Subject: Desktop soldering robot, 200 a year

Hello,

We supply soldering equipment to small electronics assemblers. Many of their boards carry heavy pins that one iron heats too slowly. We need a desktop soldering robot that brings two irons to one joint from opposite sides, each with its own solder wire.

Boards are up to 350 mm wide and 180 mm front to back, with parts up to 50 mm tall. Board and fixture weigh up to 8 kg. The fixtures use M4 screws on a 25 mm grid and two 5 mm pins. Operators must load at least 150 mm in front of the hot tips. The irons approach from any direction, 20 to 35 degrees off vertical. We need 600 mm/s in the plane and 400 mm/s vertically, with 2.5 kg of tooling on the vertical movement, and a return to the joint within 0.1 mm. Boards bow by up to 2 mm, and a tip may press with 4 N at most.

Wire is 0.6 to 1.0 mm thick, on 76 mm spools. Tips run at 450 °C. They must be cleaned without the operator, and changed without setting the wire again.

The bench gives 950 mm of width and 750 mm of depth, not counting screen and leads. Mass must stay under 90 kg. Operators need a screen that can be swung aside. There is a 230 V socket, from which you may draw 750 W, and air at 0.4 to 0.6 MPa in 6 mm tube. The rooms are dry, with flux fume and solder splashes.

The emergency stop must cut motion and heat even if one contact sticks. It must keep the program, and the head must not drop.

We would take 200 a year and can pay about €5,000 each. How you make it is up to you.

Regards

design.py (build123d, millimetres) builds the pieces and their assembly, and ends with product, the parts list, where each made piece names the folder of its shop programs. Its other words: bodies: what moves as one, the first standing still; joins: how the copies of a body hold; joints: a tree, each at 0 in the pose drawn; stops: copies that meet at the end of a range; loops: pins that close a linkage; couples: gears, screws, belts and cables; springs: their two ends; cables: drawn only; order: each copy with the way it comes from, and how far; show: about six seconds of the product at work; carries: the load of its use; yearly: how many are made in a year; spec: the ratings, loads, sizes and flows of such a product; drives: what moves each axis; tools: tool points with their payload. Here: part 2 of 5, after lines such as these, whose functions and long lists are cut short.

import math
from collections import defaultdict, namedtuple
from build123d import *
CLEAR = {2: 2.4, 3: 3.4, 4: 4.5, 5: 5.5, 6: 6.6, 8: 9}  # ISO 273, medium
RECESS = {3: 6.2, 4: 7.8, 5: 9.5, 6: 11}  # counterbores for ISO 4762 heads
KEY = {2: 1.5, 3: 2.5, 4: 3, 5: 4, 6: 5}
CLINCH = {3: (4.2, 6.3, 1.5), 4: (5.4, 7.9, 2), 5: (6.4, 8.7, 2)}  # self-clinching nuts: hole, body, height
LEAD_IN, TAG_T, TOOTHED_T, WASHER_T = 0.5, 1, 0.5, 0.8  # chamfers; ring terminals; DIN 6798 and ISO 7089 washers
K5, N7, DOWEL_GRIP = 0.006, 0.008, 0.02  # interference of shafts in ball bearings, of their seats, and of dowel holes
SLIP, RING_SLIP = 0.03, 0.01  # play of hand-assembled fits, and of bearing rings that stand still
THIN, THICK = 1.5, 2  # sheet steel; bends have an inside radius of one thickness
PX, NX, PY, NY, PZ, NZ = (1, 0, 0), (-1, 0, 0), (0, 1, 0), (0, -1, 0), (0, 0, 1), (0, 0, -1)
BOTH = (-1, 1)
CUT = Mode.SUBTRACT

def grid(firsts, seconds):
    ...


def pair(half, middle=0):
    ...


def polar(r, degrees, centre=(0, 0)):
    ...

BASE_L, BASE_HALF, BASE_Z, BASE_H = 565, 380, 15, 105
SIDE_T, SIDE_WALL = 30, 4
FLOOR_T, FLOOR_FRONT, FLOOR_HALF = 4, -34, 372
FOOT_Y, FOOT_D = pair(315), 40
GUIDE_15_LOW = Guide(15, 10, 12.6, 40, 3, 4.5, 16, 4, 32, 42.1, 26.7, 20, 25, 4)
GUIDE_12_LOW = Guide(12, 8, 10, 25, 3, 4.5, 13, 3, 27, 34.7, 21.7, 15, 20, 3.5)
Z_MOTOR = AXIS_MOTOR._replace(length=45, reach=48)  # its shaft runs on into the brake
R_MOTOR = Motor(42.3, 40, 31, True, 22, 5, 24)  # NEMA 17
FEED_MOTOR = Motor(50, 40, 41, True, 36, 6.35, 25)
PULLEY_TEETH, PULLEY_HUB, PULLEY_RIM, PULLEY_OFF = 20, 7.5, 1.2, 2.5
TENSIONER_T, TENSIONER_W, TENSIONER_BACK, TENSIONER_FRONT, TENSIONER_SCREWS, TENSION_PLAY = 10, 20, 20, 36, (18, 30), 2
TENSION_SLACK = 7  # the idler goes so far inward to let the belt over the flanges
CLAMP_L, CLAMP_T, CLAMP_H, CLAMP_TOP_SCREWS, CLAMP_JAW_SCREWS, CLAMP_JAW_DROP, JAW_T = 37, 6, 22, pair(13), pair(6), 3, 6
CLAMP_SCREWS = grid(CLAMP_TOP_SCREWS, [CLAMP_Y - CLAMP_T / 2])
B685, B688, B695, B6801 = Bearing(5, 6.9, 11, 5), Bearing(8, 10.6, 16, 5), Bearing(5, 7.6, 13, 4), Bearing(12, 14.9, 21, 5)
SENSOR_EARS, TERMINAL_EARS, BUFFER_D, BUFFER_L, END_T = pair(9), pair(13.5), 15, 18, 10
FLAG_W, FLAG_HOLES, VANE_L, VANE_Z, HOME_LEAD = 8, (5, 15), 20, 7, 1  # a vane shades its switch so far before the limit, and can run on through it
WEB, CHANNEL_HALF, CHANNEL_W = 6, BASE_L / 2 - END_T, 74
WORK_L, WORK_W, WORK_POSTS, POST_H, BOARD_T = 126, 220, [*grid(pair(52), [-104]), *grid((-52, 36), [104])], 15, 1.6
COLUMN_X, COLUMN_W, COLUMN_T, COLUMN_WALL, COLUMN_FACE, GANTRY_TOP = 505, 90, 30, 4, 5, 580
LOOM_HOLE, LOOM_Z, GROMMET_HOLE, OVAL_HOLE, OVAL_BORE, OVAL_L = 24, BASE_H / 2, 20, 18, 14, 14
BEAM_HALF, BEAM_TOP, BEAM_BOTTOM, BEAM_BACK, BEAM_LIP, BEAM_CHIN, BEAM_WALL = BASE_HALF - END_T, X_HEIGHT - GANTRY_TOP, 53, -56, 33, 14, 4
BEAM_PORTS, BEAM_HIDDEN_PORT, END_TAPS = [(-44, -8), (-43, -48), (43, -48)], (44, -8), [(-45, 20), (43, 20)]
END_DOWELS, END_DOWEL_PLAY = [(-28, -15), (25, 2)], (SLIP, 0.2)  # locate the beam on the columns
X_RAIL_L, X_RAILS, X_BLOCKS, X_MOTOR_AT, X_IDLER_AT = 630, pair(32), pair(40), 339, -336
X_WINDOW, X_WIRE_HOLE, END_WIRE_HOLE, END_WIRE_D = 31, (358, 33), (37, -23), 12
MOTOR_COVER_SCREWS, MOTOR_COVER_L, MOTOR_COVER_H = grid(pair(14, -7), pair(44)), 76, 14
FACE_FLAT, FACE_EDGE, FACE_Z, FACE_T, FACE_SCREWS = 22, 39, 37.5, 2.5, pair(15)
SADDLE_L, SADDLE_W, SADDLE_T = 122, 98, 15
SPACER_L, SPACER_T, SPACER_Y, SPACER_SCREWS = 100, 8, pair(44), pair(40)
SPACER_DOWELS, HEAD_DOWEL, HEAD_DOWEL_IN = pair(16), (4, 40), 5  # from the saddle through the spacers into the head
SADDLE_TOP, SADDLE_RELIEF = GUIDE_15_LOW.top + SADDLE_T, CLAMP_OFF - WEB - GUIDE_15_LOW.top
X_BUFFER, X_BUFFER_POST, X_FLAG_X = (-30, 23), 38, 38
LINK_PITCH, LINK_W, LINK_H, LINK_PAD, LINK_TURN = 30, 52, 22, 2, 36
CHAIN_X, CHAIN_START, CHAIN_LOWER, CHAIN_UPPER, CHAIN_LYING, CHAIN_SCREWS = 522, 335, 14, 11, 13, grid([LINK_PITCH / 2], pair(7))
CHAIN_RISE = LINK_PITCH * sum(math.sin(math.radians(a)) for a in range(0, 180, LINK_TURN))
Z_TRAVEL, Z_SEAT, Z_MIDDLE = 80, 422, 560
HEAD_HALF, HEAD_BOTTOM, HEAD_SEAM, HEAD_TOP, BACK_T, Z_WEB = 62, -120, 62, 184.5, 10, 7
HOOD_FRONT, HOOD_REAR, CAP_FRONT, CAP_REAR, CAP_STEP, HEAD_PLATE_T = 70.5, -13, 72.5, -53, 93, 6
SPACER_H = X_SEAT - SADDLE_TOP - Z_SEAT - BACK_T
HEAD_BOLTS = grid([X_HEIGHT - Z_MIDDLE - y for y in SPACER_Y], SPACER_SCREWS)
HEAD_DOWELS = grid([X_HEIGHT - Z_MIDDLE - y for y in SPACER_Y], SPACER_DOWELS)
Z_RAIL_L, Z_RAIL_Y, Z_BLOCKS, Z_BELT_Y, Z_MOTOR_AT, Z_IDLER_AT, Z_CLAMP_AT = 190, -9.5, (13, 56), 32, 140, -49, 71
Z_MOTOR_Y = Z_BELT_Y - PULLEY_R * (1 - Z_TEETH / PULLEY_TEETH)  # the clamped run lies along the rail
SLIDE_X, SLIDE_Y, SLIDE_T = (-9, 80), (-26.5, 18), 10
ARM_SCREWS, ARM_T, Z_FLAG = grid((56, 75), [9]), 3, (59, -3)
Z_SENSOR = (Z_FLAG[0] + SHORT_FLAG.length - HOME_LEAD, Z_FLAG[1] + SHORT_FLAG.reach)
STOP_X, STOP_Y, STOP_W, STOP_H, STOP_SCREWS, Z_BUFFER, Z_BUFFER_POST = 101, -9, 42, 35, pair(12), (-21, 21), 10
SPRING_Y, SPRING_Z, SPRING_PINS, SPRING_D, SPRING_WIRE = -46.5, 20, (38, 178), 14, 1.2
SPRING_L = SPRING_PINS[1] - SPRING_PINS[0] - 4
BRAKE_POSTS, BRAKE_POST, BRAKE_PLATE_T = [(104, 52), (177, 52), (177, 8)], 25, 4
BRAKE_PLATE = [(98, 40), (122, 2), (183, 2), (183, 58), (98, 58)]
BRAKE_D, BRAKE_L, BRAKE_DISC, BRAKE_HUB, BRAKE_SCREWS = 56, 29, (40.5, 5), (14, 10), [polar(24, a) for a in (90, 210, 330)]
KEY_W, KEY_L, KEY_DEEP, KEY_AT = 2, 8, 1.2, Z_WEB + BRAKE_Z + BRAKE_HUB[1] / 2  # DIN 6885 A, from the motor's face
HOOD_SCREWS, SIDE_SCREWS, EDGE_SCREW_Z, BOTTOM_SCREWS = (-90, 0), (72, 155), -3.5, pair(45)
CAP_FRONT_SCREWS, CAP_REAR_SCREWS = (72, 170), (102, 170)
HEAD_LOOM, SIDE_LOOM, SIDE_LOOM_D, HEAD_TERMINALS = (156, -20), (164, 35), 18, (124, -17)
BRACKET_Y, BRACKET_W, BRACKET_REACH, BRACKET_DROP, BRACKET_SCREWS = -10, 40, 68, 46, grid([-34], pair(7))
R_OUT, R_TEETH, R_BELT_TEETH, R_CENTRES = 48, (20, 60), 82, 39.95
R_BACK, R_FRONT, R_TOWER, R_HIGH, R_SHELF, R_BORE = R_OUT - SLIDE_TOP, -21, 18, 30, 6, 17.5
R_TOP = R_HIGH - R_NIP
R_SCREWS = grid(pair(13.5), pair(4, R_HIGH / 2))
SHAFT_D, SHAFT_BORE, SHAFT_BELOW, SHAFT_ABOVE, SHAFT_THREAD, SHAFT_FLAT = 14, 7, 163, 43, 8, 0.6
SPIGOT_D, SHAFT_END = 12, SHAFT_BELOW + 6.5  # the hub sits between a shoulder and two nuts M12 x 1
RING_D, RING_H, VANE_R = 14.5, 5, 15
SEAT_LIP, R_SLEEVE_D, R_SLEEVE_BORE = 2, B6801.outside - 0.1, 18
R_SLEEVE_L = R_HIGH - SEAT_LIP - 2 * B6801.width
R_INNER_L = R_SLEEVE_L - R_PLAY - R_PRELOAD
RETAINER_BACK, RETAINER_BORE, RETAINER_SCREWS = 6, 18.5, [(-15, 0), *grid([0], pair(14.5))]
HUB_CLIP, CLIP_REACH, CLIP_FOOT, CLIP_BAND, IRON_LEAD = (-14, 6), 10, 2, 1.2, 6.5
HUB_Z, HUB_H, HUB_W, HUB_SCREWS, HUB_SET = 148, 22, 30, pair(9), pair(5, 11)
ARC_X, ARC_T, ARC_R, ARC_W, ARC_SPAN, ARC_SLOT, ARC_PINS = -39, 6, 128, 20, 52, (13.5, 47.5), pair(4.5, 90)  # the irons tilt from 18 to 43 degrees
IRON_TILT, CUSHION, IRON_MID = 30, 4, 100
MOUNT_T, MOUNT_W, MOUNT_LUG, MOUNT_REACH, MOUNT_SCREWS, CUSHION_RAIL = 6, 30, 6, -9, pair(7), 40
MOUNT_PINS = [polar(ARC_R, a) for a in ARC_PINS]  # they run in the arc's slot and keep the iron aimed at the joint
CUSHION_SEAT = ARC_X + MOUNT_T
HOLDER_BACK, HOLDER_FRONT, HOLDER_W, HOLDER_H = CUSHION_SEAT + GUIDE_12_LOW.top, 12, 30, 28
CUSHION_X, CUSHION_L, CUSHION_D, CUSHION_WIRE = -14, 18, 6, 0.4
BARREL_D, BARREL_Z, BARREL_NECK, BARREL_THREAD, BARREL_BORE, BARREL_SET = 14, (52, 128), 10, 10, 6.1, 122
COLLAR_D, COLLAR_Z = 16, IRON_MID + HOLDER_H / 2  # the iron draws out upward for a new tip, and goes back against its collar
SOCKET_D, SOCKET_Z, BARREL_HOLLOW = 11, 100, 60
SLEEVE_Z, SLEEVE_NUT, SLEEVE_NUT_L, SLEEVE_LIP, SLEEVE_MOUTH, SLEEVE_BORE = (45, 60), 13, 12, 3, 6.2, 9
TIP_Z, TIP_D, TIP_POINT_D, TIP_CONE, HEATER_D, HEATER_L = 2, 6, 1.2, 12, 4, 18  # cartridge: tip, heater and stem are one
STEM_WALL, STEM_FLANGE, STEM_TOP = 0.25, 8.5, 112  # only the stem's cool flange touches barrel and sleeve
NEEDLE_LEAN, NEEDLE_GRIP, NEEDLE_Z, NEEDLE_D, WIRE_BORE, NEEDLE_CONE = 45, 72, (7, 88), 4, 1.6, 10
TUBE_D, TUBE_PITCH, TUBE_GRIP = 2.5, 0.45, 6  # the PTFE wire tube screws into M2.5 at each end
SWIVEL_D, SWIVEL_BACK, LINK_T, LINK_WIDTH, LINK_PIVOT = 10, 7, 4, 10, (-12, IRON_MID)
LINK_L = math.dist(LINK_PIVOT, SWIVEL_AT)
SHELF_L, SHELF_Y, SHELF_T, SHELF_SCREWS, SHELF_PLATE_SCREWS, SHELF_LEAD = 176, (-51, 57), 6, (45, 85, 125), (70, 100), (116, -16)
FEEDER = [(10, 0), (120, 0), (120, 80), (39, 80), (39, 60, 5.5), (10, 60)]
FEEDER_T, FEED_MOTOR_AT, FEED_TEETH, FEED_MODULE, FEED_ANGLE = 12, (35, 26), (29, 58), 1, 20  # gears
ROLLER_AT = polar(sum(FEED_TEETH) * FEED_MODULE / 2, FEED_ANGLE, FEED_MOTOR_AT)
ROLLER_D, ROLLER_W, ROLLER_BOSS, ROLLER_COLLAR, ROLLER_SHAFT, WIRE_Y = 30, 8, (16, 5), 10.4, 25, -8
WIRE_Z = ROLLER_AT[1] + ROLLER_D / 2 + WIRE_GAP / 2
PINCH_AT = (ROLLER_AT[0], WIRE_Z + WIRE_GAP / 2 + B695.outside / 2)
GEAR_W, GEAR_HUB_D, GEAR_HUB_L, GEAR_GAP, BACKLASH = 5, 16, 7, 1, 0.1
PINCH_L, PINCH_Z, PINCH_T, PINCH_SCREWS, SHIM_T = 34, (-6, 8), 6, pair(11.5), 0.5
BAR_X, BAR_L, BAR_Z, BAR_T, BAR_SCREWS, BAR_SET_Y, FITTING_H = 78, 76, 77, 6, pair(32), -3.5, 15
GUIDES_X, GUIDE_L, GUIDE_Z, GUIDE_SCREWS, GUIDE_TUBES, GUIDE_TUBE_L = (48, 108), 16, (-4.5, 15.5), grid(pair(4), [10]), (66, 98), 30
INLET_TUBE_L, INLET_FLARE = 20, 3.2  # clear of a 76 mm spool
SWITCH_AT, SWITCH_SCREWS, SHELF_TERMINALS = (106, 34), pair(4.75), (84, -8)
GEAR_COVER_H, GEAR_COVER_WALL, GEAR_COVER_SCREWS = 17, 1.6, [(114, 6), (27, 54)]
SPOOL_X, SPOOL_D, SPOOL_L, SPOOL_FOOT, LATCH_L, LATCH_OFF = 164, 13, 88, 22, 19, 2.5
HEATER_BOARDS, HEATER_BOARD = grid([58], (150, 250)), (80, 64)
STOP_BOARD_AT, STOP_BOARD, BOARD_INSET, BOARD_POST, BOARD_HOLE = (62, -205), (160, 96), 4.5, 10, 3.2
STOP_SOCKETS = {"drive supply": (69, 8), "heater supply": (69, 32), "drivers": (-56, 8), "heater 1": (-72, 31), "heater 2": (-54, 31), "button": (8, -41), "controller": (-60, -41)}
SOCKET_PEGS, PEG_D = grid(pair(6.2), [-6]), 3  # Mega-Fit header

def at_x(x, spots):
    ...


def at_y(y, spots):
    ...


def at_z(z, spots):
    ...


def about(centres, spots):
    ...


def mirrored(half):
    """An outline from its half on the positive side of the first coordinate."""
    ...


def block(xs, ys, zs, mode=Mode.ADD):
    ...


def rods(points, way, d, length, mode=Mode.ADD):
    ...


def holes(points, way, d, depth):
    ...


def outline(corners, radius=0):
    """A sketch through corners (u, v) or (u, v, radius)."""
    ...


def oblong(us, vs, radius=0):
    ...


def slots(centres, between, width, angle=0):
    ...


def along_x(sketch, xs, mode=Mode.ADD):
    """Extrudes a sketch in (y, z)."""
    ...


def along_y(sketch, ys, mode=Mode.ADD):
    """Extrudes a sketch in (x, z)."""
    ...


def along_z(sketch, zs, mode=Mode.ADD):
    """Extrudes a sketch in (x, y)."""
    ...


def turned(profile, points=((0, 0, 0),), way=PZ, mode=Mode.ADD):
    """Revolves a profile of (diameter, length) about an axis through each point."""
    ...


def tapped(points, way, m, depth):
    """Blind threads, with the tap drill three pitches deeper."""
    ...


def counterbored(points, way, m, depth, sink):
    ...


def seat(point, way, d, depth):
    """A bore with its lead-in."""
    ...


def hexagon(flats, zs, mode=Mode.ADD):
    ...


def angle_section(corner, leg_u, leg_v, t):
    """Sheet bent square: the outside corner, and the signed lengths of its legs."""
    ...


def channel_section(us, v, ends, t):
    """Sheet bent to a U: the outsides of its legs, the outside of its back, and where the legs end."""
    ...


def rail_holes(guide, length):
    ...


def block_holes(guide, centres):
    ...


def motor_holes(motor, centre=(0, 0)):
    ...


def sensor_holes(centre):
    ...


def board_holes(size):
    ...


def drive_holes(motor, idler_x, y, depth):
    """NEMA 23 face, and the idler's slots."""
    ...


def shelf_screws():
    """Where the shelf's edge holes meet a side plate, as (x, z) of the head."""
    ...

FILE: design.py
def beam_end(left):
    shape = [(BEAM_TOP, BEAM_BACK, 2), (BEAM_TOP, BEAM_LIP, 1), (-FACE_EDGE, BEAM_LIP), (-FACE_FLAT, FACE_Z), (FACE_FLAT, FACE_Z),
             (FACE_EDGE, BEAM_LIP), (BEAM_BOTTOM, BEAM_CHIN), (BEAM_BOTTOM, BEAM_BACK, 2)]
    with BuildPart() as plate:
        along_x(outline(shape), (-END_T, 0))
        holes(at_x(-END_T, BEAM_PORTS), PX, CLEAR[4], END_T)
        counterbored([(-END_T, *BEAM_HIDDEN_PORT)], PX, 4, END_T, 6)
        holes(at_x(-END_T, [*END_TAPS, X_BUFFER]), PX, 4, END_T)
        tapped(at_z(FACE_Z, grid([-END_T / 2], FACE_SCREWS)), NZ, 4, 7)
        for point in at_x(-END_T, END_DOWELS):
            seat(point, PX, 5 - DOWEL_GRIP, END_T)
        if left:
            holes([(-END_T, *END_WIRE_HOLE)], PX, END_WIRE_D, END_T)
            mirror(about=Plane.YZ, mode=Mode.REPLACE)
        else:
            counterbored([(-END_T, 0, -WEB - TENSIONER_T / 2)], PX, 4, END_T, 6)
    return plate.part


def make_right_beam_end():
    return beam_end(False)


def make_left_beam_end():
    return beam_end(True)


def make_beam_cover():
    half = [(FACE_FLAT, FACE_Z), (FACE_EDGE, BEAM_LIP + 0.4, 0.5), (FACE_EDGE, BEAM_LIP + FACE_T, 1), (FACE_FLAT, FACE_Z + FACE_T, 3)]
    with BuildPart() as cover:
        along_x(outline(mirrored(half)), pair(BASE_HALF - 0.5))
        holes(at_z(FACE_Z, grid(pair(BASE_HALF - END_T / 2), FACE_SCREWS)), PZ, CLEAR[4], FACE_T)
    return cover.part


def make_motor_cover():
    w, h, t = X_WINDOW + 2, MOTOR_COVER_H, THIN
    with BuildPart() as cover:
        along_x(outline(mirrored([(w, -h, 2 * t), (w, -t, t), (w + 17, -t), (w + 17, 0), (w - t, 0, 2 * t), (w - t, t - h, t)])), pair(MOTOR_COVER_L / 2))
        holes(at_z(0, MOTOR_COVER_SCREWS), NZ, CLEAR[3], t)
    return cover.part


def belt_relief():
    """Room under the saddle for the belt and its clamp."""
    end = SADDLE_L / 2 + 8
    return outline(mirrored([(end, 14), (end, -14), (23, -14), (23, -23, 4.5)]))


def make_saddle():
    with BuildPart() as saddle:
        along_z(oblong(pair(SADDLE_L / 2), pair(SADDLE_W / 2), 2), (0, SADDLE_T))
        along_z(belt_relief(), (0, SADDLE_RELIEF), CUT)
        counterbored(at_z(SADDLE_T, block_holes(GUIDE_15_LOW, grid(X_BLOCKS, X_RAILS))), NZ, 3, SADDLE_T, 6)
        holes(at_z(SADDLE_T, CLAMP_SCREWS), NZ, CLEAR[3], SADDLE_T)
        holes(at_z(SADDLE_T, grid(SPACER_SCREWS, SPACER_Y)), NZ, 4, SADDLE_T)
        holes([(X_FLAG_X + s, 0, SADDLE_T) for s in FLAG_HOLES], NZ, 3, SADDLE_T)
        for point in at_z(SADDLE_T, grid(SPACER_DOWELS, SPACER_Y)):
            seat(point, NZ, HEAD_DOWEL[0] - DOWEL_GRIP, SADDLE_T)
    return saddle.part


def make_head_spacer():
    with BuildPart() as spacer:
        block(pair(SPACER_L / 2), pair(SPACER_T / 2), (0, SPACER_H))
        holes(at_z(0, grid(SPACER_SCREWS, [0])), PZ, CLEAR[4], SPACER_H)
        holes(at_z(0, grid(SPACER_DOWELS, [0])), PZ, HEAD_DOWEL[0] + 0.2, SPACER_H)
    return spacer.part


# ================================================================ head and Z axis
def head_recesses():
    """For the motor and the idler's block."""
    return (oblong(pair(30, Z_MOTOR_AT), (Z_MOTOR_Y - 30, HEAD_HALF + 10), 5.5),
            oblong((Z_IDLER_AT - TENSIONER_BACK - TENSION_PLAY - 3.5, Z_IDLER_AT + TENSIONER_FRONT + TENSION_SLACK + 3.5), pair(TENSIONER_W / 2 + 0.5, Z_BELT_Y), 5.5))


def make_head_plate():
    with BuildPart() as plate:
        block((HEAD_BOTTOM, HEAD_TOP - 0.5), pair(HEAD_HALF), (-BACK_T, 0))
        for sketch in head_recesses():
            along_z(sketch, (-BACK_T, -Z_WEB), CUT)
        drive_holes((Z_MOTOR_AT, Z_MOTOR_Y), Z_IDLER_AT, Z_BELT_Y, Z_WEB)
        holes(at_z(0, grid(rail_holes(GUIDE_15_LOW, Z_RAIL_L), [Z_RAIL_Y]) + about([HEAD_TERMINALS], grid([0], TERMINAL_EARS))), NZ, 3, BACK_T)
        tapped(at_z(0, sensor_holes(Z_SENSOR)), NZ, 3, 6)
        counterbored(at_z(0, HEAD_BOLTS), NZ, 4, BACK_T, 4.5)
        holes(at_z(0, about([(STOP_X + END_T / 2, STOP_Y)], grid([0], STOP_SCREWS))), NZ, CLEAR[4], BACK_T)
        for point in at_z(-BACK_T, HEAD_DOWELS):
            seat(point, PZ, HEAD_DOWEL[0] + SLIP, BACK_T)
        holes(at_z(0, [(SPRING_PINS[1], SPRING_Y), *BRAKE_POSTS]), NZ, 4, BACK_T)
        holes([(*HEAD_LOOM, 0)], NZ, GROMMET_HOLE, BACK_T)
        for s in BOTH:
            tapped(at_y(s * HEAD_HALF, grid(HOOD_SCREWS + SIDE_SCREWS, [EDGE_SCREW_Z])), (0, -s, 0), 3, 7)
        tapped(at_x(HEAD_BOTTOM, grid(BOTTOM_SCREWS, [-BACK_T / 2])), PX, 4, 8)
    return plate.part


def make_z_slide():
    (x0, x1), (y0, y1) = SLIDE_X, SLIDE_Y
    with BuildPart() as slide:
        along_z(outline([(x0, y0), (x1, y0), (x1, y1 - 5), (45, y1 - 5, 7), (38, y1), (x0, y1)]), (0, SLIDE_T))
        counterbored(at_z(SLIDE_T, block_holes(GUIDE_15_LOW, grid(Z_BLOCKS, [Z_RAIL_Y]))), NZ, 3, SLIDE_T, 5)
        threads = [(x0 + z, y) for y, z in R_SCREWS] + grid([x0 + R_HIGH + RING_H + THIN / 2], SENSOR_EARS) + ARM_SCREWS + about([Z_FLAG], grid(FLAG_HOLES, [0]))
        holes(at_z(0, threads), PZ, 3, SLIDE_T)
        tapped([(SPRING_PINS[0], y0, SPRING_Z - GUIDE_15_LOW.top)], PY, 4, 9)
    return slide.part


def make_clamp_arm():
    spots = ARM_SCREWS + about([(Z_CLAMP_AT, Z_BELT_Y)], CLAMP_SCREWS)
    with BuildPart() as arm:
        along_z(oblong((51, Z_CLAMP_AT + CLAMP_L / 2), (4, 23.5), 2), (0, ARM_T))
        holes(at_z(0, spots), PZ, CLEAR[3], ARM_T)
    return arm.part


def make_z_stop():
    with BuildPart() as stop:
        block((0, END_T), pair(STOP_W / 2, STOP_Y), (0, STOP_H))
        tapped(at_z(0, grid([END_T / 2], [STOP_Y + y for y in STOP_SCREWS])), PZ, 4, 8)
        holes([(0, *Z_BUFFER)], PX, 4, END_T)
    return stop.part


def make_brake_plate():  # the brake's disc rubs on it
    with BuildPart() as plate:
        along_z(outline(BRAKE_PLATE, 4), (0, BRAKE_PLATE_T))
        holes([(Z_MOTOR_AT, Z_MOTOR_Y, 0)], PZ, BRAKE_HUB[0] + 1, BRAKE_PLATE_T)
        holes(at_z(0, BRAKE_POSTS), PZ, CLEAR[4], BRAKE_PLATE_T)
        holes(at_z(0, about([(Z_MOTOR_AT, Z_MOTOR_Y)], BRAKE_SCREWS)), PZ, 3, BRAKE_PLATE_T)
    return plate.part


def make_head_bottom():
    with BuildPart() as plate:
        along_x(outline(mirrored([(HEAD_HALF - 0.2, -BACK_T, 1), (HEAD_HALF - 0.2, HOOD_FRONT - 0.5, 3)])), (-HEAD_PLATE_T, 0))
        holes([(0, 0, R_OUT)], NX, SHAFT_D + 2, HEAD_PLATE_T)
        holes(at_x(0, grid(BOTTOM_SCREWS, [-BACK_T / 2])), NX, CLEAR[4], HEAD_PLATE_T)
        holes([(0, *Z_BUFFER)], NX, 4, HEAD_PLATE_T)
    return plate.part


def make_hood():
    with BuildPart() as hood:
        along_x(channel_section(pair(HEAD_HALF + THIN), HOOD_FRONT + THIN, (HOOD_REAR, HOOD_REAR), THIN), (HEAD_BOTTOM - HEAD_PLATE_T, HEAD_SEAM - 0.5))
        holes(at_y(-2 * HEAD_HALF, grid(HOOD_SCREWS, [EDGE_SCREW_Z])), PY, CLEAR[3], 4 * HEAD_HALF)
    return hood.part


def make_head_side():
    shape = [(HEAD_SEAM, HOOD_REAR), (HEAD_SEAM, CAP_FRONT), (HEAD_TOP, CAP_FRONT, 2), (HEAD_TOP, CAP_REAR, 2), (CAP_STEP, CAP_REAR), (CAP_STEP, HOOD_REAR, 2)]
    with BuildPart() as side:
        along_y(outline(shape), pair(HEAD_PLATE_T / 2))
        holes(at_y(-HEAD_PLATE_T / 2, grid(SIDE_SCREWS, [EDGE_SCREW_Z]) + shelf_screws()), PY, CLEAR[3], HEAD_PLATE_T)
        holes(at_y(-HEAD_PLATE_T / 2, [SIDE_LOOM]), PY, SIDE_LOOM_D, HEAD_PLATE_T)
        tapped(at_z(CAP_FRONT, grid(CAP_FRONT_SCREWS, [0])), NZ, 3, 6)
        tapped(at_z(CAP_REAR, grid(CAP_REAR_SCREWS, [0])), PZ, 3, 6)
    return side.part


def chain_bracket_x():
    """The bracket's underside, up the head."""
    return GANTRY_TOP + 2 * LINK_PAD + LINK_H + CHAIN_RISE - Z_MIDDLE


def make_head_cap():
    edges = pair(HEAD_HALF + HEAD_PLATE_T / 2)
    with BuildPart() as cap:
        section = channel_section((CAP_REAR - THIN, CAP_FRONT + THIN), HEAD_TOP + THIN, (CAP_STEP, HEAD_SEAM), THIN)
        extrude(Plane.ZX * section, HEAD_HALF + HEAD_PLATE_T, both=True)
        holes(at_z(CAP_FRONT, grid(CAP_FRONT_SCREWS, edges)), PZ, CLEAR[3], THIN)
        holes(at_z(CAP_REAR, grid(CAP_REAR_SCREWS, edges)), NZ, CLEAR[3], THIN)
        holes(at_z(CAP_REAR, about([(chain_bracket_x(), BRACKET_Y)], BRACKET_SCREWS)), NZ, CLINCH[3][0], THIN)
        holes([(*HEAD_LOOM, CAP_REAR)], NZ, GROMMET_HOLE, THIN)
    return cap.part


def make_chain_bracket():
    middle = Z_SEAT - CAP_REAR + THIN - CHAIN_X
    with BuildPart() as bracket:
        along_y(angle_section((THICK, 0), -BRACKET_DROP, -BRACKET_REACH, THICK), pair(BRACKET_W / 2))
        holes(at_z(0, BRACKET_SCREWS), NZ, CLEAR[3], THICK)
        holes([(0, 0, middle + v) for _, v in CHAIN_SCREWS], PX, CLEAR[4], THICK)
    return bracket.part


def coil(d, wire, length):
    with BuildPart() as spring:
        turned([(d - 2 * wire, 0), (d, 0), (d, length), (d - 2 * wire, length)])
    return spring.part


def make_balance_spring():
    return coil(SPRING_D, SPRING_WIRE, SPRING_L)


# ================================================================ R axis
R_SHAFT = [(SPIGOT_D - 1.4, -SHAFT_END), (SPIGOT_D - SLIP, 0.7 - SHAFT_END), (SPIGOT_D - SLIP, HUB_H - SHAFT_BELOW), (SHAFT_D - SLIP, HUB_H - SHAFT_BELOW),
           (SHAFT_D - SLIP, SEAT_LIP), (B6801.bore + K5, SEAT_LIP), (B6801.bore + K5, R_HIGH),
           (B6801.bore, R_HIGH + 1), (B6801.bore, SHAFT_ABOVE - 0.7), (B6801.bore - 1.4, SHAFT_ABOVE)]
SHAFT_FLATS = [(SPIGOT_D, pair(8, HUB_H / 2 - SHAFT_BELOW)), (SHAFT_D, (-9, -2)), (B6801.bore, (R_HIGH + RING_H - 1, SHAFT_ABOVE))]  # hub, pulley, flag


def make_r_housing():
    with BuildPart() as housing:
        block((R_FRONT, R_BACK), (-R_CENTRES - 21, R_TOWER), (0, R_SHELF))
        block((R_FRONT, R_BACK), pair(R_TOWER), (0, R_TOP))
        holes([(0, 0, 0)], PZ, R_BORE, R_TOP)
        seat((0, 0, R_TOP), NZ, B6801.outside + RING_SLIP, R_TOP - SEAT_LIP)
        tapped(at_z(R_TOP, RETAINER_SCREWS), NZ, 3, 5.5)
        holes([(0, -R_CENTRES, 0)], PZ, R_MOTOR.pilot + 0.6, R_SHELF)  # NEMA 17, with play to tighten the belt
        holes(at_z(0, motor_holes(R_MOTOR, (0, -R_CENTRES))), PZ, CLEAR[3] + 0.2, R_SHELF)
        counterbored(at_x(R_FRONT, R_SCREWS), PX, 3, R_BACK - R_FRONT, 10)
    return housing.part


def make_r_shaft():
    with BuildPart() as shaft:
        turned([(SHAFT_BORE, -SHAFT_END), *R_SHAFT, (SHAFT_BORE, SHAFT_ABOVE)])
        for d, zs in SHAFT_FLATS:
            block((-SHAFT_D, SHAFT_FLAT - d / 2), pair(SHAFT_D), zs, CUT)
    return shaft.part


def make_r_sleeve():
    with BuildPart() as sleeve:
        turned([(R_SLEEVE_BORE, 0), (R_SLEEVE_D, 0), (R_SLEEVE_D, R_SLEEVE_L), (R_SLEEVE_BORE, R_SLEEVE_L)])
    return sleeve.part


def make_r_inner_sleeve():
    return ring(B6801.bore + 0.1, RING_D, R_INNER_L)


def make_r_retainer():
    with BuildPart() as plate:
        along_z(oblong((R_FRONT, RETAINER_BACK), pair(R_TOWER + 0.5), 2), (0, THIN))
        holes([(0, 0, 0)], PZ, RETAINER_BORE, THIN)
        fillet(plate.edges().filter_by(Axis.Z).group_by(Axis.X)[-1].sort_by(Axis.Y)[1:3], 0.8)
        holes(at_z(0, RETAINER_SCREWS), PZ, CLEAR[3], THIN)
    return plate.part


def make_r_spacer():
    with BuildPart() as ring:
        turned([(B6801.bore + 0.1, 0), (RING_D, 0), (RING_D, RING_H), (B6801.bore + 0.1, RING_H)])
    return ring.part


def make_r_flag():
    """A half disc: it shades the switch on one side of zero only, which tells the way home.
    In the last degree at either end, the controller goes by the side that it stored."""
    with BuildPart() as vane:
        rods([(0, 0, 0)], PZ, 2 * VANE_R, THIN)
        block(pair(VANE_R + 1), (0, VANE_R + 1), (0, THIN), CUT)
        rods([(0, 0, 0)], PZ, 19, THIN)
        holes([(0, 0, 0)], PZ, B6801.bore + 0.3, THIN)
        block((-8, SHAFT_FLAT - B6801.bore / 2 - 0.15), pair(4), (0, THIN))  # flat of the hole
    return vane.part


def make_arc_hub():
    with BuildPart() as hub:
        block((ARC_X, HOLDER_FRONT), pair(HUB_W / 2), (0, HUB_H))
        seat((0, 0, HUB_H), NZ, SPIGOT_D, HUB_H)
        for s in BOTH:
            tapped(at_y(s * HUB_W / 2, [HUB_CLIP]), (0, -s, 0), 4, 9)
        holes(at_x(HOLDER_FRONT, grid([0], HUB_SET)), NX, 4, HOLDER_FRONT)
        tapped(at_x(ARC_X, grid(HUB_SCREWS, [HUB_H / 2])), PX, 4, 8)
    return hub.part


def arc_blank():
    with BuildSketch() as shape:
        SlotArc(Edge.make_circle(ARC_R, start_angle=90 - ARC_SPAN, end_angle=90 + ARC_SPAN), ARC_W)
        add(oblong(pair(HUB_W / 2), (ARC_R, HUB_Z + HUB_H), 3))
    with BuildPart() as blank:
        along_x(shape.sketch, (-ARC_T, 0))
        holes(at_x(0, grid(HUB_SCREWS, [HUB_Z + HUB_H / 2])), NX, CLEAR[4], ARC_T)
    return blank.part


def arc_slots():
    with BuildSketch() as tracks:
        for a, b in ((90 + ARC_SLOT[0], 90 + ARC_SLOT[1]), (90 - ARC_SLOT[1], 90 - ARC_SLOT[0])):
            SlotArc(Edge.make_circle(ARC_R, start_angle=a, end_angle=b), 5 + SLIP)
    return tracks.sketch


def make_tilt_arc():
    with BuildPart() as arc:
        add(arc_blank())
        along_x(arc_slots(), (-ARC_T, 0), CUT)
    return arc.part


# ================================================================ iron
MOUNT_LOW, MOUNT_HIGH = IRON_MID - GUIDE_12_LOW.block_l / 2, IRON_MID + HOLDER_H / 2 + CUSHION_L
CUSHION_RAIL_Z = MOUNT_LOW + CUSHION_RAIL / 2
BARREL = [(BARREL_THREAD - 1.4, BARREL_Z[0]), (BARREL_THREAD, BARREL_Z[0] + 0.7), (BARREL_THREAD, BARREL_Z[0] + BARREL_NECK),
          (BARREL_D - 1, BARREL_Z[0] + BARREL_NECK), (BARREL_D - SLIP, BARREL_Z[0] + BARREL_NECK + LEAD_IN), (BARREL_D - SLIP, COLLAR_Z),
          (COLLAR_D, COLLAR_Z), (COLLAR_D, BARREL_Z[1] - LEAD_IN), (COLLAR_D - 1, BARREL_Z[1])]
SLEEVE = [(SLEEVE_NUT - 4, SLEEVE_Z[0]), (SLEEVE_NUT, SLEEVE_Z[1] - SLEEVE_NUT_L), (SLEEVE_NUT, SLEEVE_Z[1])]
HEATER_Z = (TIP_Z + TIP_CONE, TIP_Z + TIP_CONE + HEATER_L)
NEEDLE = [(WIRE_BORE + 0.7, NEEDLE_Z[0]), (NEEDLE_D, NEEDLE_Z[0] + NEEDLE_CONE), (NEEDLE_D, NEEDLE_Z[1])]


def make_iron_mount():
    shape = [(ARC_X, MOUNT_LOW), (CUSHION_SEAT, MOUNT_LOW), (CUSHION_SEAT, MOUNT_HIGH),
             (MOUNT_REACH, MOUNT_HIGH), (MOUNT_REACH, MOUNT_HIGH + MOUNT_LUG), (ARC_X, MOUNT_HIGH + MOUNT_LUG)]
    with BuildPart() as mount:
        along_y(outline(shape), pair(MOUNT_W / 2))
        holes([(ARC_X, 0, CUSHION_RAIL_Z + z) for z in rail_holes(GUIDE_12_LOW, CUSHION_RAIL)], PX, 3, MOUNT_T)
        holes([(ARC_X, 0, ARC_R)], PX, 4, MOUNT_T)
        for point in at_x(ARC_X, MOUNT_PINS):
            seat(point, PX, 5 - DOWEL_GRIP, MOUNT_T)
        holes([(CUSHION_X, 0, MOUNT_HIGH)], PZ, 3, MOUNT_LUG)
        tapped(at_z(MOUNT_LOW, grid([ARC_X + MOUNT_T / 2], MOUNT_SCREWS)), PZ, 3, 7)
    return mount.part


def make_cushion_stop():
    with BuildPart() as stop:
        along_z(oblong((0, HOLDER_BACK - ARC_X - 1), pair(MOUNT_W / 2), 1), (-THICK, 0))
        holes(at_z(0, grid([MOUNT_T / 2], MOUNT_SCREWS)), NZ, CLEAR[3], THICK)
    return stop.part


def make_iron_holder():
    with BuildPart() as holder:
        along_z(outline([(HOLDER_BACK, -HOLDER_W / 2), (HOLDER_FRONT, -HOLDER_W / 2, 1), (HOLDER_FRONT, HOLDER_W / 2, 1), (HOLDER_BACK, HOLDER_W / 2)]), pair(HOLDER_H / 2))
        seat((0, 0, HOLDER_H / 2), NZ, BARREL_D, HOLDER_H)
        counterbored([(HOLDER_FRONT, y, z) for z, y in block_holes(GUIDE_12_LOW, [(0, 0)])], NX, 3, HOLDER_FRONT - HOLDER_BACK, 5)
        holes([(HOLDER_FRONT, 0, 0)], NX, 4, HOLDER_FRONT)
        for s in BOTH:
            tapped([(LINK_PIVOT[0], s * HOLDER_W / 2, 0)], (0, -s, 0), 4, 9)
    return holder.part


def make_cushion_spring():
    return coil(CUSHION_D, CUSHION_WIRE, CUSHION_L)


def make_iron_barrel():
    with BuildPart() as barrel:
        turned([(BARREL_BORE, BARREL_Z[0]), *BARREL, (BARREL_BORE, BARREL_Z[1])])
        turned([(0, 0), (SOCKET_D, 0), (SOCKET_D, BARREL_HOLLOW), (0, BARREL_HOLLOW + 0.3 * SOCKET_D)], [(0, 0, BARREL_Z[1])], NZ, CUT)
        holes([(0, 0, BARREL_SET)], PX, 3, BARREL_D)
    return barrel.part


def make_tip_sleeve():
    lip = SLEEVE_Z[0] + SLEEVE_LIP
    with BuildPart() as sleeve:
        turned([(SLEEVE_MOUTH, SLEEVE_Z[0]), *SLEEVE, (BARREL_THREAD, SLEEVE_Z[1]), (BARREL_THREAD, SLEEVE_Z[1] - BARREL_NECK),
                (SLEEVE_BORE, SLEEVE_Z[1] - BARREL_NECK), (SLEEVE_BORE, lip), (SLEEVE_MOUTH, lip)])
    return sleeve.part


def make_needle_link():
    with BuildPart() as link:
        along_z(slots([(LINK_L / 2, 0)], LINK_L, LINK_WIDTH), (0, LINK_T))
        holes([(0, 0, 0), (LINK_L, 0, 0)], PZ, CLEAR[4], LINK_T)
    return link.part


SWIVEL = [(SWIVEL_D - 1, -SWIVEL_BACK), (SWIVEL_D, LEAD_IN - SWIVEL_BACK), (SWIVEL_D, HOLDER_W / 2 - LEAD_IN), (SWIVEL_D - 1, HOLDER_W / 2)]


def make_needle_swivel():
    with BuildPart() as swivel:
        turned([(0, -SWIVEL_BACK), *SWIVEL, (0, HOLDER_W / 2)])
        holes([(-SWIVEL_D, 0, 0)], PX, NEEDLE_D + 0.1, 2 * SWIVEL_D)
        holes([(0, 0, 0)], NZ, 3, SWIVEL_BACK)
        tapped([(0, 0, HOLDER_W / 2)], NZ, 4, 8)
    return swivel.part


def tube_socket(mouth):
    holes([mouth], NZ, TUBE_D, TUBE_GRIP)
    holes([mouth], NZ, TUBE_D - TUBE_PITCH, TUBE_GRIP + 1.5)


def make_wire_needle():
    with BuildPart() as needle:
        turned([(WIRE_BORE, NEEDLE_Z[0]), *NEEDLE, (WIRE_BORE, NEEDLE_Z[1])])
        tube_socket((0, 0, NEEDLE_Z[1]))
    return needle.part


# ================================================================ wire feeder
ROLLER_FACE = WIRE_Y - ROLLER_W / 2
FEED_ROLLER = [(ROLLER_BOSS[0] - 2, ROLLER_FACE - ROLLER_BOSS[1]), (ROLLER_BOSS[0], ROLLER_FACE - ROLLER_BOSS[1] + 1), (ROLLER_BOSS[0], ROLLER_FACE - 1), (ROLLER_BOSS[0] + 2, ROLLER_FACE),
               (ROLLER_D - 1, ROLLER_FACE), (ROLLER_D, ROLLER_FACE + LEAD_IN), (ROLLER_D, ROLLER_FACE + ROLLER_W), (ROLLER_COLLAR + 2, ROLLER_FACE + ROLLER_W),
               (ROLLER_COLLAR, ROLLER_FACE + ROLLER_W + 1), (ROLLER_COLLAR, SEAT_LIP), (B688.bore + K5, SEAT_LIP), (B688.bore + K5, FEEDER_T - 0.5), (B688.bore - 0.03, FEEDER_T),
               (B688.bore - 0.03, ROLLER_SHAFT - LEAD_IN), (B688.bore - 1, ROLLER_SHAFT)]
SPOOL_PIN = [(SPOOL_FOOT, 0), (SPOOL_FOOT, 3), (SPOOL_D, 10), (SPOOL_D, SPOOL_L - LEAD_IN), (SPOOL_D - 1, SPOOL_L)]
SPOOL_LATCH = [(SPOOL_D, 0), (SPOOL_D, LATCH_L - 0.5), (SPOOL_D - 1, LATCH_L)]


def make_feeder_shelf():
    with BuildPart() as shelf:
        along_z(oblong((0, SHELF_L), SHELF_Y, 2), (-SHELF_T, 0))
        holes(at_z(0, grid(SHELF_PLATE_SCREWS, [FEEDER_T / 2])), NZ, CLEAR[4], SHELF_T)
        holes([(SPOOL_X, WIRE_Y, 0)], NZ, CLEAR[5], SHELF_T)
        holes([(*SHELF_LEAD, 0)], NZ, 9, SHELF_T)
        holes(at_z(0, about([SHELF_TERMINALS], grid(TERMINAL_EARS, [0]))), NZ, 3, SHELF_T)
        for y, way in zip(SHELF_Y, (PY, NY)):
            tapped(at_y(y, grid(SHELF_SCREWS, [-SHELF_T / 2])), way, 3, 7)
    return shelf.part

def make_feeder_plate():
    threads = (GEAR_COVER_SCREWS + about(grid(GUIDES_X, [WIRE_Z]), GUIDE_SCREWS) + about([PINCH_AT], grid(PINCH_SCREWS, [1]))
               + about([(BAR_X, BAR_Z)], grid(BAR_SCREWS, [0])))
    with BuildPart() as plate:
        along_y(outline(FEEDER, 2), (0, FEEDER_T))
        seat(at_y(0, [FEED_MOTOR_AT])[0], PY, FEED_MOTOR.pilot + 0.1, FEEDER_T)
        counterbored(at_y(FEEDER_T, motor_holes(FEED_MOTOR, FEED_MOTOR_AT)), NY, 3, FEEDER_T, 4)
        holes(at_y(0, [ROLLER_AT]), PY, B688.outside - 2.5, FEEDER_T)
        seat(at_y(FEEDER_T, [ROLLER_AT])[0], NY, B688.outside - N7, FEEDER_T - SEAT_LIP)
        holes(at_y(0, threads), PY, 3, FEEDER_T)
        holes(at_y(0, about([SWITCH_AT], grid(SWITCH_SCREWS, [0]))), PY, 2, FEEDER_T)
        tapped(at_z(0, grid(SHELF_PLATE_SCREWS, [FEEDER_T / 2])), PZ, 4, 9)
    return plate.part


def make_feed_roller():
    with BuildPart() as roller:
        turned([(0, FEED_ROLLER[0][1]), *FEED_ROLLER, (0, ROLLER_SHAFT)])
        block((B688.bore / 2 - 0.5, B688.bore), pair(B688.bore), (ROLLER_SHAFT - GEAR_HUB_L, ROLLER_SHAFT), CUT)
    return roller.part


def gear(teeth, bore):
    """Involute spur gear, 20 degrees, with a hub and its set screw's thread."""
    pitch_r = teeth * FEED_MODULE / 2
    base, root, tip = pitch_r * math.cos(math.radians(20)), pitch_r - 1.25 * FEED_MODULE, pitch_r + FEED_MODULE

    def half(r):
        roll = [math.acos(min(base / x, 1)) for x in (pitch_r, r)]
        return math.degrees((math.pi * FEED_MODULE / 2 - BACKLASH) / (2 * pitch_r) + math.tan(roll[0]) - roll[0] - math.tan(roll[1]) + roll[1])

    with BuildPart() as wheel:
        with BuildSketch():
            with BuildLine():
                for k in range(teeth):
                    rise, fall = ([polar(r, 360 * k / teeth + s * half(r)) for r in (root, pitch_r, tip)] for s in BOTH)
                    ThreePointArc(*rise)
                    Line(rise[2], fall[2])
                    ThreePointArc(*fall[::-1])
                    Line(fall[0], polar(root, 360 * (k + 1) / teeth - half(root)))
            make_face()
        extrude(amount=GEAR_W)
        rods([(0, 0, GEAR_W)], PZ, GEAR_HUB_D, GEAR_HUB_L)
        rods([(0, 0, 0)], NZ, ROLLER_COLLAR, GEAR_GAP)
        seat((0, 0, -GEAR_GAP), PZ, bore, GEAR_GAP + GEAR_W + GEAR_HUB_L)
        holes([(0, 0, GEAR_W + GEAR_HUB_L / 2)], PX, 3, GEAR_HUB_D / 2)
    return wheel.part


def make_feed_pinion():
    return gear(FEED_TEETH[0], FEED_MOTOR.shaft)


def make_feed_gear():
    return gear(FEED_TEETH[1], B688.bore)


def make_gear_cover():
    with BuildPart() as cover:
        along_y(outline(FEEDER, 2), (0, GEAR_COVER_H))
        along_y(offset(outline(FEEDER, 2), -GEAR_COVER_WALL, mode=Mode.PRIVATE), (0, GEAR_COVER_H - GEAR_COVER_WALL), CUT)
        rods(at_y(0, GEAR_COVER_SCREWS), PY, 10, GEAR_COVER_H)
        counterbored(at_y(GEAR_COVER_H, GEAR_COVER_SCREWS), NY, 3, GEAR_COVER_H, GEAR_COVER_H - 3)
    return cover.part


def pinch_slots():
    return slots(grid(PINCH_SCREWS, [1]), 2, CLEAR[3], 90)


def make_pinch_slide():
    with BuildPart() as slide:
        block(pair(PINCH_L / 2), (-PINCH_T, 0), PINCH_Z)
        along_y(pinch_slots(), (-PINCH_T, 0), CUT)
        holes([(0, 0, 0)], NY, 5, PINCH_T)
    return slide.part


def make_gap_bar():
    with BuildPart() as bar:
        block(pair(BAR_L / 2), (-FITTING_H, 0), pair(BAR_T / 2))
        holes(at_y(0, grid(BAR_SCREWS, [0])), NY, CLEAR[3], FITTING_H)
        holes([(PINCH_AT[0] - BAR_X, BAR_SET_Y, -BAR_T / 2)], PZ, 4, BAR_T)
    return bar.part


def make_guide_block():
    with BuildPart() as guide:
        block(pair(GUIDE_L / 2), (-FITTING_H, 0), GUIDE_Z)
        holes([(-GUIDE_L / 2, WIRE_Y, 0)], PX, NEEDLE_D + 0.1, GUIDE_L)
        holes(at_y(0, GUIDE_SCREWS), NY, CLEAR[3], FITTING_H)
        holes([(0, WIRE_Y, 0)], NY, 3, FITTING_H)
    return guide.part


def make_guide_tube():
    with BuildPart() as tube:
        turned([(WIRE_BORE, 0), (NEEDLE_D, 0), (NEEDLE_D, GUIDE_TUBE_L), (WIRE_BORE, GUIDE_TUBE_L)])
        tube_socket((0, 0, GUIDE_TUBE_L))
    return tube.part


def make_inlet_tube():
    with BuildPart() as tube:
        turned([(WIRE_BORE, 0), (NEEDLE_D, 0), (NEEDLE_D, INLET_TUBE_L), (INLET_FLARE, INLET_TUBE_L), (WIRE_BORE, INLET_TUBE_L - (INLET_FLARE - WIRE_BORE) / 2)])
    return tube.part


def make_spool_pin():
    with BuildPart() as pin:
        turned([(0, 0), *SPOOL_PIN, (0, SPOOL_L)])
        tapped([(0, 0, 0)], PZ, 5, 12)
        tapped([(0, 0, SPOOL_L)], NZ, 3, 7)
    return pin.part


def make_spool_latch():
    with BuildPart() as latch:
        turned([(0, 0), *SPOOL_LATCH, (0, LATCH_L)])
        counterbored([(-LATCH_OFF, 0, LATCH_L)], NZ, 3, LATCH_L, 4)
    return latch.part


# ================================================================ circuit boards
def bare_board(size):
    with BuildPart() as board:
        block(pair(size[0] / 2), pair(size[1] / 2), (0, BOARD_T))
        holes(at_z(0, board_holes(size)), PZ, BOARD_HOLE, BOARD_T)
    return board.part


def make_heater_board():
    return bare_board(HEATER_BOARD)


def make_stop_board():
    with BuildPart() as board:
        add(bare_board(STOP_BOARD))
        holes(at_z(0, about([STOP_SOCKETS[name] for name in ("drive supply", "heater supply", "drivers")], SOCKET_PEGS)), PZ, PEG_D, BOARD_T)
    return board.part


# ================================================================ bought: fasteners and machine elements
def make_screw(kind, m, length):
    tip = [(0, -length), (0.77 * m, -length), (m, 0.12 * m - length)]
    cap, button = {2: 3.8, 3: 5.5, 4: 7, 5: 8.5, 6: 10}[m], 1.9 * m
    head, top, key = {"Cap": ([(m, 0), (cap, 0), (cap, 0.9 * m), (0.9 * cap, m)], m, KEY[m]),
                      "Button": ([(m, 0), (button, 0), (button, 0.08 * m), (0.91 * button, 0.22 * m), (0.45 * button, 0.55 * m)], 0.55 * m, 0.6 * m),
                      "Sunk": ([(m, -0.62 * m), (2.24 * m, 0)], 0, 0.6 * m), "Set": ([(m, 0)], 0, m / 2)}[kind]
    with BuildPart() as screw:
        turned([*tip, *head, (0, top)])
        hexagon(key, (top - 0.45 * m, top), CUT)
    return screw.part


def round_part(profile):
    with BuildPart() as piece:
        turned(profile)
    return piece.part


def ring(bore, outside, height):
    return round_part([(bore, 0), (outside, 0), (outside, height), (bore, height)])


def make_inner_ring(bearing):
    return ring(bearing.bore, bearing.split, bearing.width)


def make_outer_ring(bearing):
    return ring(bearing.split + 0.1, bearing.outside, bearing.width)


def make_nut(m, flats, height):
    with BuildPart() as nut:
        hexagon(flats, (0, height))
        holes([(0, 0, 0)], PZ, m, height)
    return nut.part


def make_standoff(m, flats, height, stud):
    with BuildPart() as post:
        hexagon(flats, (0, height))
        rods([(0, 0, 0)], NZ, m, stud)
        holes([(0, 0, height)], NZ, m, 2 * m + 1)
    return post.part


def make_slot_nut():
    with BuildPart() as nut:
        along_x(outline(mirrored([(2.95, 0.9), (2.95, 0), (5.3, 0), (5.3, -3.2), (3.5, -5)])), pair(8.5))
        holes([(0, 0, 1)], NZ, 6, 6)
    return nut.part


def make_clinch_nut(m):
    hole, body, high = CLINCH[m]
    return round_part([(m, -0.9), (hole, -0.9), (hole, 0), (body, 0), (body, high), (m, high)])


def make_earth_stud():
    return round_part([(0, 0), (4, 0), (4, 7.5), (3, 8), (0, 8)])


def make_hole_plug(wall):
    return round_part([(0, 1.2), (11, 1.2), (13.5, 0), (RECESS[6], 0), (RECESS[6], -wall), (11.8, -wall), (10.4, -wall - 2), (9, -wall - 2), (9, 0), (0, 0)])


def make_foot():
    return round_part([(0, 20), (8, 20), (8, 0), (FOOT_D, 0), (FOOT_D - 5, FLOOR_T - BASE_Z), (0, FLOOR_T - BASE_Z)])


def make_buffer():
    return round_part([(0, -8), (4, -8), (4, 0), (BUFFER_D, 0), (BUFFER_D - 2, BUFFER_L), (0, BUFFER_L)])


def make_thumb_screw():
    return round_part([(0, -10), (4, -10), (4, 0), (12, 0), (12, 3), (11, 3.5), (0, 3.5)])


def make_dowel(d, length):
    return round_part([(0, 0), (d - 1, 0), (d, 0.5), (d, length - 0.5), (d - 1, length), (0, length)])


def make_spring_post():
    with BuildPart() as post:
        turned([(0, -8), (4, -8), (4, 27.5), (7, 27.5), (7, 29), (0, 29)])
        hexagon(7, (0, 5))
    return post.part


def make_lead_clip(d, reach):
    high = d / 2 + CLIP_BAND
    with BuildPart() as clip:
        block(pair(5), (-5, reach), (0, CLIP_FOOT))
        rods([(-5, reach, high)], PX, d + 2, 10)
        holes([(-5, reach, high)], PX, d - 0.1, 10)
        holes([(0, 0, 0)], PZ, 4.3, CLIP_FOOT)
    return clip.part


def cable_bush(hole, length):
    return round_part([(hole - 2, -1.5), (hole + 3, -1.5), (hole + 3, 0), (hole + 0.08, 0), (hole + 0.08, 4), (hole - 0.2, 5), (hole - 0.2, length), (hole - 2, length)])


def make_loom_bush():
    return cable_bush(LOOM_HOLE, SIDE_T + COLUMN_WALL)


def make_beam_bush():
    return cable_bush(END_WIRE_D, END_T + COLUMN_WALL)


def make_grommet(hole, bore, panel):
    return round_part([(bore, -2), (hole + 1.5, -2), (hole + 1.5, 0), (hole, 0), (hole, panel), (hole + 4, panel), (hole + 2, panel + 2), (bore, panel + 2)])


def make_oval_grommet():
    with BuildPart() as grommet:
        for width, zs in ((OVAL_HOLE + 1.5, (-2, 0)), (OVAL_HOLE, (0, THICK)), (OVAL_HOLE + 3, (THICK, THICK + 2))):
            along_z(slots([(0, 0)], OVAL_L, width), zs)
        along_z(slots([(0, 0)], OVAL_L, OVAL_BORE), (-2, THICK + 2), CUT)
    return grommet.part


def rail_section(guide, play=0):
    w, n, h = guide.w / 2 + play, guide.waist / 2 + play, guide.h
    return outline(mirrored([(w, -play), (w, 0.45 * h), (n, 0.58 * h), (n, 0.68 * h), (w, 0.8 * h), (w, h + play)]))


def make_rail(guide, length):
    with BuildPart() as rail:
        along_x(rail_section(guide), pair(length / 2))
        counterbored(at_z(guide.h, grid(rail_holes(guide, length), [0])), NZ, guide.screw, guide.h, guide.sink)
    return rail.part


def make_block(guide):
    with BuildPart() as carriage:
        block(pair(guide.steel_l / 2), pair(guide.block_w / 2), (guide.gap, guide.top))
        block(pair(guide.block_l / 2), pair(guide.block_w / 2 - 0.5), (guide.gap, guide.top - 0.6))  # end caps and wipers
        along_x(rail_section(guide, 0.15), pair(guide.block_l), CUT)
        holes(at_z(guide.top, block_holes(guide, [(0, 0)])), NZ, guide.screw, guide.deep)
    return carriage.part


def motor_ties(motor):
    return motor_holes(motor._replace(pitch=motor.side - 17))


def make_motor(motor):
    s, corners = motor.side / 2, at_z(0, motor_holes(motor))

    def square(cut):
        return outline(mirrored([(s - cut, -s), (s, cut - s), (s, s - cut), (s - cut, s)]))

    with BuildPart() as case:
        along_z(square(2), (-5, 0))
        along_z(square(5), (-motor.length, 0))
        along_z(square(2), (-motor.length, 9 - motor.length))
        rods([(0, 0, 0)], PZ, motor.pilot, 1.6)
        holes([(0, 0, 1.6)], NZ, motor.shaft + 0.2, motor.length + 1.6)
        holes([(0, 0, -motor.length)], PZ, motor.shaft + 5, 1.5)
        if motor.tapped:
            holes(corners, NZ, 3, 4.5)
            holes(at_z(-motor.length, motor_ties(motor)), PZ, 6, 2)
            holes(at_z(-motor.length, motor_ties(motor)), PZ, 3, 16)
        else:
            holes(corners, NZ, 5.1, 5)
            for x, y, _ in corners:  # room for the screws' heads
                block((x - math.copysign(4.8, x), 2 * x), (y - math.copysign(4.8, y), 2 * y), (-motor.length, -5), CUT)
    return case.part


def make_motor_shaft(motor):
    with BuildPart() as shaft:
        turned([(0, 0.5 - motor.length), (motor.shaft, 0.5 - motor.length), (motor.shaft, motor.reach - 0.4), (motor.shaft - 0.8, motor.reach), (0, motor.reach)])
        block((motor.shaft / 2 - 0.5, motor.shaft), pair(motor.shaft), (3, motor.reach), CUT)
    return shaft.part


KEY_Y = (Z_MOTOR.shaft / 2 - KEY_DEEP, Z_MOTOR.shaft / 2 - KEY_DEEP + KEY_W)


def make_brake_key():
    with BuildPart() as key:
        along_y(slots([(0, KEY_AT)], KEY_L - KEY_W, KEY_W, 90), KEY_Y)
    return key.part


def make_keyed_shaft():
    with BuildPart() as shaft:
        add(make_motor_shaft(Z_MOTOR))
        add(make_brake_key(), mode=CUT)
    return shaft.part


def make_brake():
    with BuildPart() as body:
        turned([(BRAKE_HUB[0] + 1, BRAKE_DISC[1]), (BRAKE_D, BRAKE_DISC[1]), (BRAKE_D, BRAKE_L - 0.5), (BRAKE_D - 1, BRAKE_L), (BRAKE_HUB[0] + 1, BRAKE_L)])
        rods(at_z(0, BRAKE_SCREWS), PZ, 5.5, BRAKE_DISC[1])
        holes(at_z(0, BRAKE_SCREWS), PZ, 3.2, BRAKE_L)
    return body.part


def make_brake_disc():
    with BuildPart() as disc:
        rods([(0, 0, 0)], PZ, *BRAKE_DISC)
        rods([(0, 0, 0)], PZ, *BRAKE_HUB)
        holes([(0, 0, 0)], PZ, Z_MOTOR.shaft, BRAKE_HUB[1])
        block(pair(KEY_W / 2), (0, KEY_Y[1] + 0.2), (0, BRAKE_HUB[1]), CUT)
    return disc.part


def make_pulley(belt, teeth, bore, hub, m):
    outside, face = teeth * belt.pitch / math.pi - 2 * belt.land, belt.width + 1.3
    low, step = PULLEY_HUB + PULLEY_RIM, 360 / teeth
    with BuildPart() as pulley:
        along_z(outline([polar(outside / 2 - deep * (belt.tooth + 0.1), (k + f) * step) for k in range(teeth)
                         for f, deep in ((0.12, 0), (0.28, 1), (0.72, 1), (0.88, 0))]), (low, low + face))
        rods([(0, 0, PULLEY_HUB), (0, 0, low + face)], PZ, outside + 4.5, PULLEY_RIM)
        rods([(0, 0, 0)], PZ, hub, PULLEY_HUB)
        holes([(0, 0, 0)], PZ, bore, low + face + PULLEY_RIM)
        holes([(0, 0, PULLEY_HUB / 2)], PX, m, hub)
    return pulley.part


def make_belt(belt, teeth, centres):
    """In place round two pulleys, the first at the origin and the second along x."""
    r1, r2 = (n * belt.pitch / math.tau for n in teeth)
    lean = math.degrees(math.asin((r1 - r2) / centres))
    run, wrap = centres * math.cos(math.radians(lean)), r2 * math.radians(180 - 2 * lean)
    length = 2 * run + wrap + r1 * math.radians(180 + 2 * lean)
    count = round(length / belt.pitch)

    def spot(s, out):
        if s < run:
            return polar(s, -lean, polar(r1 + out, 90 - lean))
        if s < run + wrap:
            return polar(r2 + out, 90 - lean - math.degrees((s - run) / r2), (centres, 0))
        if s < 2 * run + wrap:
            return polar(s - run - wrap, 180 + lean, polar(r2 + out, lean - 90, (centres, 0)))
        return polar(r1 + out, lean - 90 - math.degrees((s - 2 * run - wrap) / r1))

    inside = [spot((k + f) * length / count, -belt.land - deep * belt.tooth) for k in range(count) for f, deep in ((0.16, 0), (0.36, 1), (0.64, 1), (0.84, 0))]
    a, b, c, d = (spot(s, belt.back) for s in (0, run, run + wrap, 2 * run + wrap))
    with BuildPart() as loop:
        with BuildLine() as back:
            Line(a, b)
            ThreePointArc(b, (centres + r2 + belt.back, 0), c)
            Line(c, d)
            ThreePointArc(d, (-r1 - belt.back, 0), a)
        extrude(Face(back.wire(), [Wire.make_polygon(inside)]).moved(Pos(0, 0, -belt.width / 2)), belt.width, dir=PZ, clean=False)
    return loop.part


def make_home_switch():
    with BuildPart() as switch:
        along_z(oblong(pair(5), pair(12.5), 2), (0, 3))
        for xs in ((-5, -1.5), (1.5, 5)):
            block(xs, pair(3), (3, 11))
        holes(at_z(0, grid([0], SENSOR_EARS)), PZ, 3.2, 3)
    return switch.part


def make_wire_switch():
    crest = WIRE_Z - SWITCH_AT[1] + 1.5  # the free lever stands across the wire's line
    with BuildPart() as switch:
        block(pair(10), (-10, 0), (-3, 7))
        along_y(outline([(8, 7), (-8, 19), (-12, crest), (-12.4, crest - 0.4), (-8.4, 18.6), (7, 7)]), (-10, -6))
        holes(at_y(0, grid(SWITCH_SCREWS, [0])), NY, CLEAR[2], 10)
    return switch.part


def make_iron_tip():
    low, top = HEATER_Z
    return round_part([(0, TIP_Z), (TIP_POINT_D, TIP_Z), (TIP_D, low), (TIP_D, top), (HEATER_D, top), (HEATER_D, low), (0, low)])


def make_heater():
    low, top = HEATER_Z
    return round_part([(0, low), (HEATER_D, low), (HEATER_D, top), (0, top)])


def make_heater_stem():
    low, lip, bore = HEATER_Z[1], SLEEVE_Z[0] + SLEEVE_LIP, TIP_D - 2 * STEM_WALL
    return round_part([(bore, low), (TIP_D, low), (TIP_D, lip), (STEM_FLANGE, lip), (STEM_FLANGE, BARREL_Z[0]), (TIP_D, BARREL_Z[0]),
                       (TIP_D, STEM_TOP - 1), (TIP_D - 2, STEM_TOP), (0, STEM_TOP), (0, SOCKET_Z), (bore, SOCKET_Z)])


def make_iron_socket():
    d, top = SOCKET_D - 0.1, BARREL_Z[1]
    return round_part([(TIP_D, SOCKET_Z), (d, SOCKET_Z), (d, top), (BARREL_D, top), (BARREL_D, top + 12), (11, top + 13), (8, top + 26), (0, top + 26),
                       (0, STEM_TOP + 1), (TIP_D, STEM_TOP + 1)])


def make_chain_link(end=False):
    r, w = LINK_H / 2, LINK_W / 2
    with BuildPart() as link:
        for s in BOTH:
            along_y(slots([(LINK_PITCH / 2, 0)], LINK_PITCH, LINK_H), sorted((s * (w - 6), s * w)))
            holes([(0, s * (w - 6), 0)], (0, s, 0), LINK_H + 2, 3.1)
            holes([(LINK_PITCH, s * w, 0)], (0, -s, 0), LINK_H + 2, 3.1)
            rods([(LINK_PITCH, s * w, 0)], (0, -s, 0), 6, 4)
        holes([(0, -w, 0)], PY, 6.2, LINK_W)
        block((0.6, LINK_PITCH - 0.6), pair(w - 6.2), (-r, 2 - r))
        block(pair(3, LINK_PITCH / 2), pair(w - 1), (-r, 2 - r))
        if end:
            block((6, LINK_PITCH - 6), pair(w - 12), (-r - LINK_PAD, -r))
            holes(at_z(0, CHAIN_SCREWS), NZ, CLEAR[4], LINK_H)
        else:
            block((4.6, LINK_PITCH - 4.6), pair(w - 6.2), (r - 2, r))
            block(pair(3, LINK_PITCH / 2), pair(w - 1), (r - 2, r))
    return link.part
